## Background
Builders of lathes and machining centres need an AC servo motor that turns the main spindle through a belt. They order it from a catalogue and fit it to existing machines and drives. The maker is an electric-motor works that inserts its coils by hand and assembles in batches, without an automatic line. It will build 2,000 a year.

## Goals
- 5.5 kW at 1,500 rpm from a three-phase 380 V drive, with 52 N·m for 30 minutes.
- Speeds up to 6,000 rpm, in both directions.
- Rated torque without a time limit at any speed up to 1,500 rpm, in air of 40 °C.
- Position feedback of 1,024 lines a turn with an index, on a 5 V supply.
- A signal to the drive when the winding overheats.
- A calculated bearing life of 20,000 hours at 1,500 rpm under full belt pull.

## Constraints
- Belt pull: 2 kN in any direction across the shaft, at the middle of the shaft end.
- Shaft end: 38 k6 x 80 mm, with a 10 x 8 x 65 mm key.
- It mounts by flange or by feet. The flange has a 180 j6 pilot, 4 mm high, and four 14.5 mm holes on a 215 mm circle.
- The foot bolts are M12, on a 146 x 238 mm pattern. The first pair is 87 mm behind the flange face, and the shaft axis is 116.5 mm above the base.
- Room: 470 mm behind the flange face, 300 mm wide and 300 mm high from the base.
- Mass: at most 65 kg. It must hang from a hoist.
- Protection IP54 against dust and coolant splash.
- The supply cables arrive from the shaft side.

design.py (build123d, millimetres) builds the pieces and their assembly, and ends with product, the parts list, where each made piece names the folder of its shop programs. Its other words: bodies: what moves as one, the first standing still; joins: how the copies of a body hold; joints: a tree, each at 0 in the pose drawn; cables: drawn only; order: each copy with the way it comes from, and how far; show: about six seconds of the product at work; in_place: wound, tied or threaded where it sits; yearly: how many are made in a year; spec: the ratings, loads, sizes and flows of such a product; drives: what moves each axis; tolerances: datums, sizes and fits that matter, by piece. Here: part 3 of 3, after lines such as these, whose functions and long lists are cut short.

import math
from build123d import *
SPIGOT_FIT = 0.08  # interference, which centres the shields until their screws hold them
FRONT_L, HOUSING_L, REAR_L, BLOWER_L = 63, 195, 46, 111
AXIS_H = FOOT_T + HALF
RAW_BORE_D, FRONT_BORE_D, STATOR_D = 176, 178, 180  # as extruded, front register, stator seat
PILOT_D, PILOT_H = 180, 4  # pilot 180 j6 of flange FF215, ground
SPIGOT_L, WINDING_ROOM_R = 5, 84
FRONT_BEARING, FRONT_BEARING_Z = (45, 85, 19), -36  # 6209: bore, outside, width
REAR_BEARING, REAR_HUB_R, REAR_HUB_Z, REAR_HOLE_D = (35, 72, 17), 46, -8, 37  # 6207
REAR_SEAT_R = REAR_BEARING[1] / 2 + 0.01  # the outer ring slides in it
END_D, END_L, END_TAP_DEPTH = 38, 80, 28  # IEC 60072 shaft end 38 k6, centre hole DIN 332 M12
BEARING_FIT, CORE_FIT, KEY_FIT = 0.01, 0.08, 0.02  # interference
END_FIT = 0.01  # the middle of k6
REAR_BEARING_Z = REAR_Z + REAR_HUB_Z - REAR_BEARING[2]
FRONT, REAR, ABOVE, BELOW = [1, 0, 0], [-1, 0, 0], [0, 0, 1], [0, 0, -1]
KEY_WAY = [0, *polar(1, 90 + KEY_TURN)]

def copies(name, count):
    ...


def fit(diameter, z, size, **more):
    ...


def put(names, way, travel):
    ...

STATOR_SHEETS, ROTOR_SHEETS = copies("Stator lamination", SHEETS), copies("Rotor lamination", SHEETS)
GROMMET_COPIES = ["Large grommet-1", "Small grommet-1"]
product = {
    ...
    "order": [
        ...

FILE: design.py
        {"group": "rotor", "steps": [
            {"put": ROTOR_SHEETS[:1]}, *[put(sheet, FRONT, 5) for sheet in ROTOR_SHEETS[1:]], put("Rotor cage-1", FRONT, 170),  # cast in place
            put("Shaft-1", FRONT, 260), put("Bearing plate-1", FRONT, 135), put(["Front bearing inner ring-1", "Front bearing outer ring-1"], FRONT, 125), put("Circlip-1", FRONT, 105),
            put(["Rear bearing inner ring-1", "Rear bearing outer ring-1"], REAR, 55), put("Front shield-1", FRONT, 160),
            put(copies("Bonded seal ring", 4) + copies("Bonded seal lip", 4), FRONT, 15), put(copies("Bearing plate screw", 4), FRONT, 60)]},
        put("@rotor", FRONT, 280),
        put(copies("Front shield screw", 8), FRONT, 90),
        {"group": "rear shield", "steps": [{"put": ["Rear shield-1"]}, put("Wave spring-1", FRONT, 40)]},
        put("@rear shield", REAR, 70),
        put(copies("Rear shield screw", 4), REAR, 70),
        put("Shaft seal-1", FRONT, 95),
        {"group": "board", "steps": [{"put": ["Encoder board-1"]}, put(["Encoder read head-1", "Board plug-1"], REAR, 10)]},
        put("@board", REAR, 30),
        put(copies("Read head screw, thread lock", 2) + copies("Board screw, thread lock", 2), REAR, 30),
        {"group": "wheel", "steps": [{"put": ["Encoder wheel-1"]}, put("Wheel pin-1", REAR, 10), put("Index pin-1", KEY_WAY, 10)]},
        put("@wheel", REAR, 30),
        put("Wheel clamp-1", REAR, 10),
        put(copies("Wheel clamp screw, thread lock", 2), REAR, 20),
        put("Cover O-ring-1", REAR, 20),
        put("Encoder cover-1", REAR, 25),
        put(copies("Cover screw, thread lock", 4), REAR, 30),
        {"group": "blower housing", "steps": [{"put": ["Blower housing-1"]}, put("Lead bush-1", BELOW, 20)]},
        put("@blower housing", REAR, 40),
        {"group": "blower", "steps": [{"put": ["Guard-1"]}, put(["Blower stator-1", "Blower impeller-1"], FRONT, 10),
                                      put(copies("Guard earth washer", 4), REAR, 5), put(copies("Blower screw", 4), REAR, 15)]},
        put("@blower", REAR, 70),
        put(copies("Tie earth washer", 4), REAR, 5),
        put(copies("Tie screw", 4), REAR, 130),
        put("Box gasket-1", ABOVE, 10),
        {"group": "box", "steps": [{"put": ["Terminal box-1"]}, put(GROMMET_COPIES, ABOVE, 50)]},
        put("@box", ABOVE, 20),
        put([*copies("Box screw, thread lock", 4), "Lead bush-2"], ABOVE, 55),
        put(["Terminal block-1", "Terminal links-1"], ABOVE, 40),
        put(["Terminal strip-1", "Strip clamps-1"], ABOVE, 40),
        put("Socket bracket-1", ABOVE, 40),
        put(copies("Block screw", 2) + copies("Strip screw", 2) + copies("Bracket screw", 2), ABOVE, 45),
        {"put": ["Encoder socket-1"], "path": [[-12, 0, 0], [0, 0, 35]]},
        {"put": ["Socket nut-1"], "path": [[10, 0, 0], [0, 0, 35]]},
        put(copies("Ring terminal", 4) + copies("Ring terminal sleeve", 4), ABOVE, 40),
        put("Earth lock washer-1", ABOVE, 40),
        put([*copies("Terminal screw", 6), "Earth screw-1"], ABOVE, 45),
        *[put([f"{name} gland {part}-{k}" for part in ("body", "nut", "seal")], FRONT, 15) for name, k in (("Large", 1), ("Small", 1), ("Large", 2))],
        put("Lid gasket-1", ABOVE, 10),
        put("Lid-1", ABOVE, 15),
        put(copies("Lid screw", 4), ABOVE, 20),
        put(copies("Foot", 2), BELOW, 10),
        put(copies("Foot screw, thread lock", 4), BELOW, 35),
        put("Lifting eye-1", [0, -1, 0], 20),
        put("Lifting eye-2", [0, 1, 0], 20),
        put("Nameplate-1", ABOVE, 10),
        put("Key-1", KEY_WAY, 15),
        put("Shaft cap-1", FRONT, 90),
    ],
    "show": [
        {"move": {"blower": 720}, "seconds": 0.8},
        {"move": {"spindle": 1080, "blower": 3240}, "seconds": 2.4},
        {"move": {"spindle": 1170, "blower": 4140}, "seconds": 0.9},
        {"move": {"spindle": 360, "blower": 6120}, "seconds": 1.9},
    ],
    "tolerances": {  # registers and seats that keep the air gap even; the bearing seats of the shaft are drawn at the middle of k5
        "Housing": {"general": "ISO 2768-mK", "features": [fit(FRONT_BORE_D, -SPIGOT_L, "H7", position=0.03), fit(STATOR_D, -HOUSING_L / 2, "H7", position=0.03)]},
        "Front shield": {"features": [fit(FRONT_BORE_D + SPIGOT_FIT, -FRONT_L - SPIGOT_L / 2, "js7"), fit(PILOT_D, PILOT_H / 2, [-0.011, 0.014], position=0.05),
                                      fit(FRONT_BEARING[1], FRONT_BEARING_Z + FRONT_BEARING[2] / 2, "H7", position=0.03, ra=1.6)]},
        "Rear shield": {"features": [fit(STATOR_D + SPIGOT_FIT, SPIGOT_L / 2, "js7"), fit(2 * REAR_SEAT_R, REAR_HUB_Z - REAR_BEARING[2] / 2, "H7", position=0.03, ra=0.8)]},
        "Shaft": {"general": "ISO 2768-mK", "features": [
            fit(END_D + END_FIT, END_L / 2, "js6", position=0.02), fit(FRONT_BEARING[0] + BEARING_FIT, FRONT_BEARING_Z + FRONT_BEARING[2] / 2, "js5", ra=0.4),
            fit(REAR_BEARING[0] + BEARING_FIT, REAR_BEARING_Z + REAR_BEARING[2] / 2, "js5", ra=0.4)]},
    },
    "spec": {
        "grams": 58000,
        "volts": 380, "watts": 5500, "ip": 54, "rpm": 6000,
        "mates": [["Front shield-1", "PCD 215"]],
        "loads": [{"on": "Shaft-1", "newtons": 2000, "way": BELOW, "at": [END_L / 2, 0, AXIS_H]}, {"joint": "spindle", "newton_metres": 52}],
    },
}
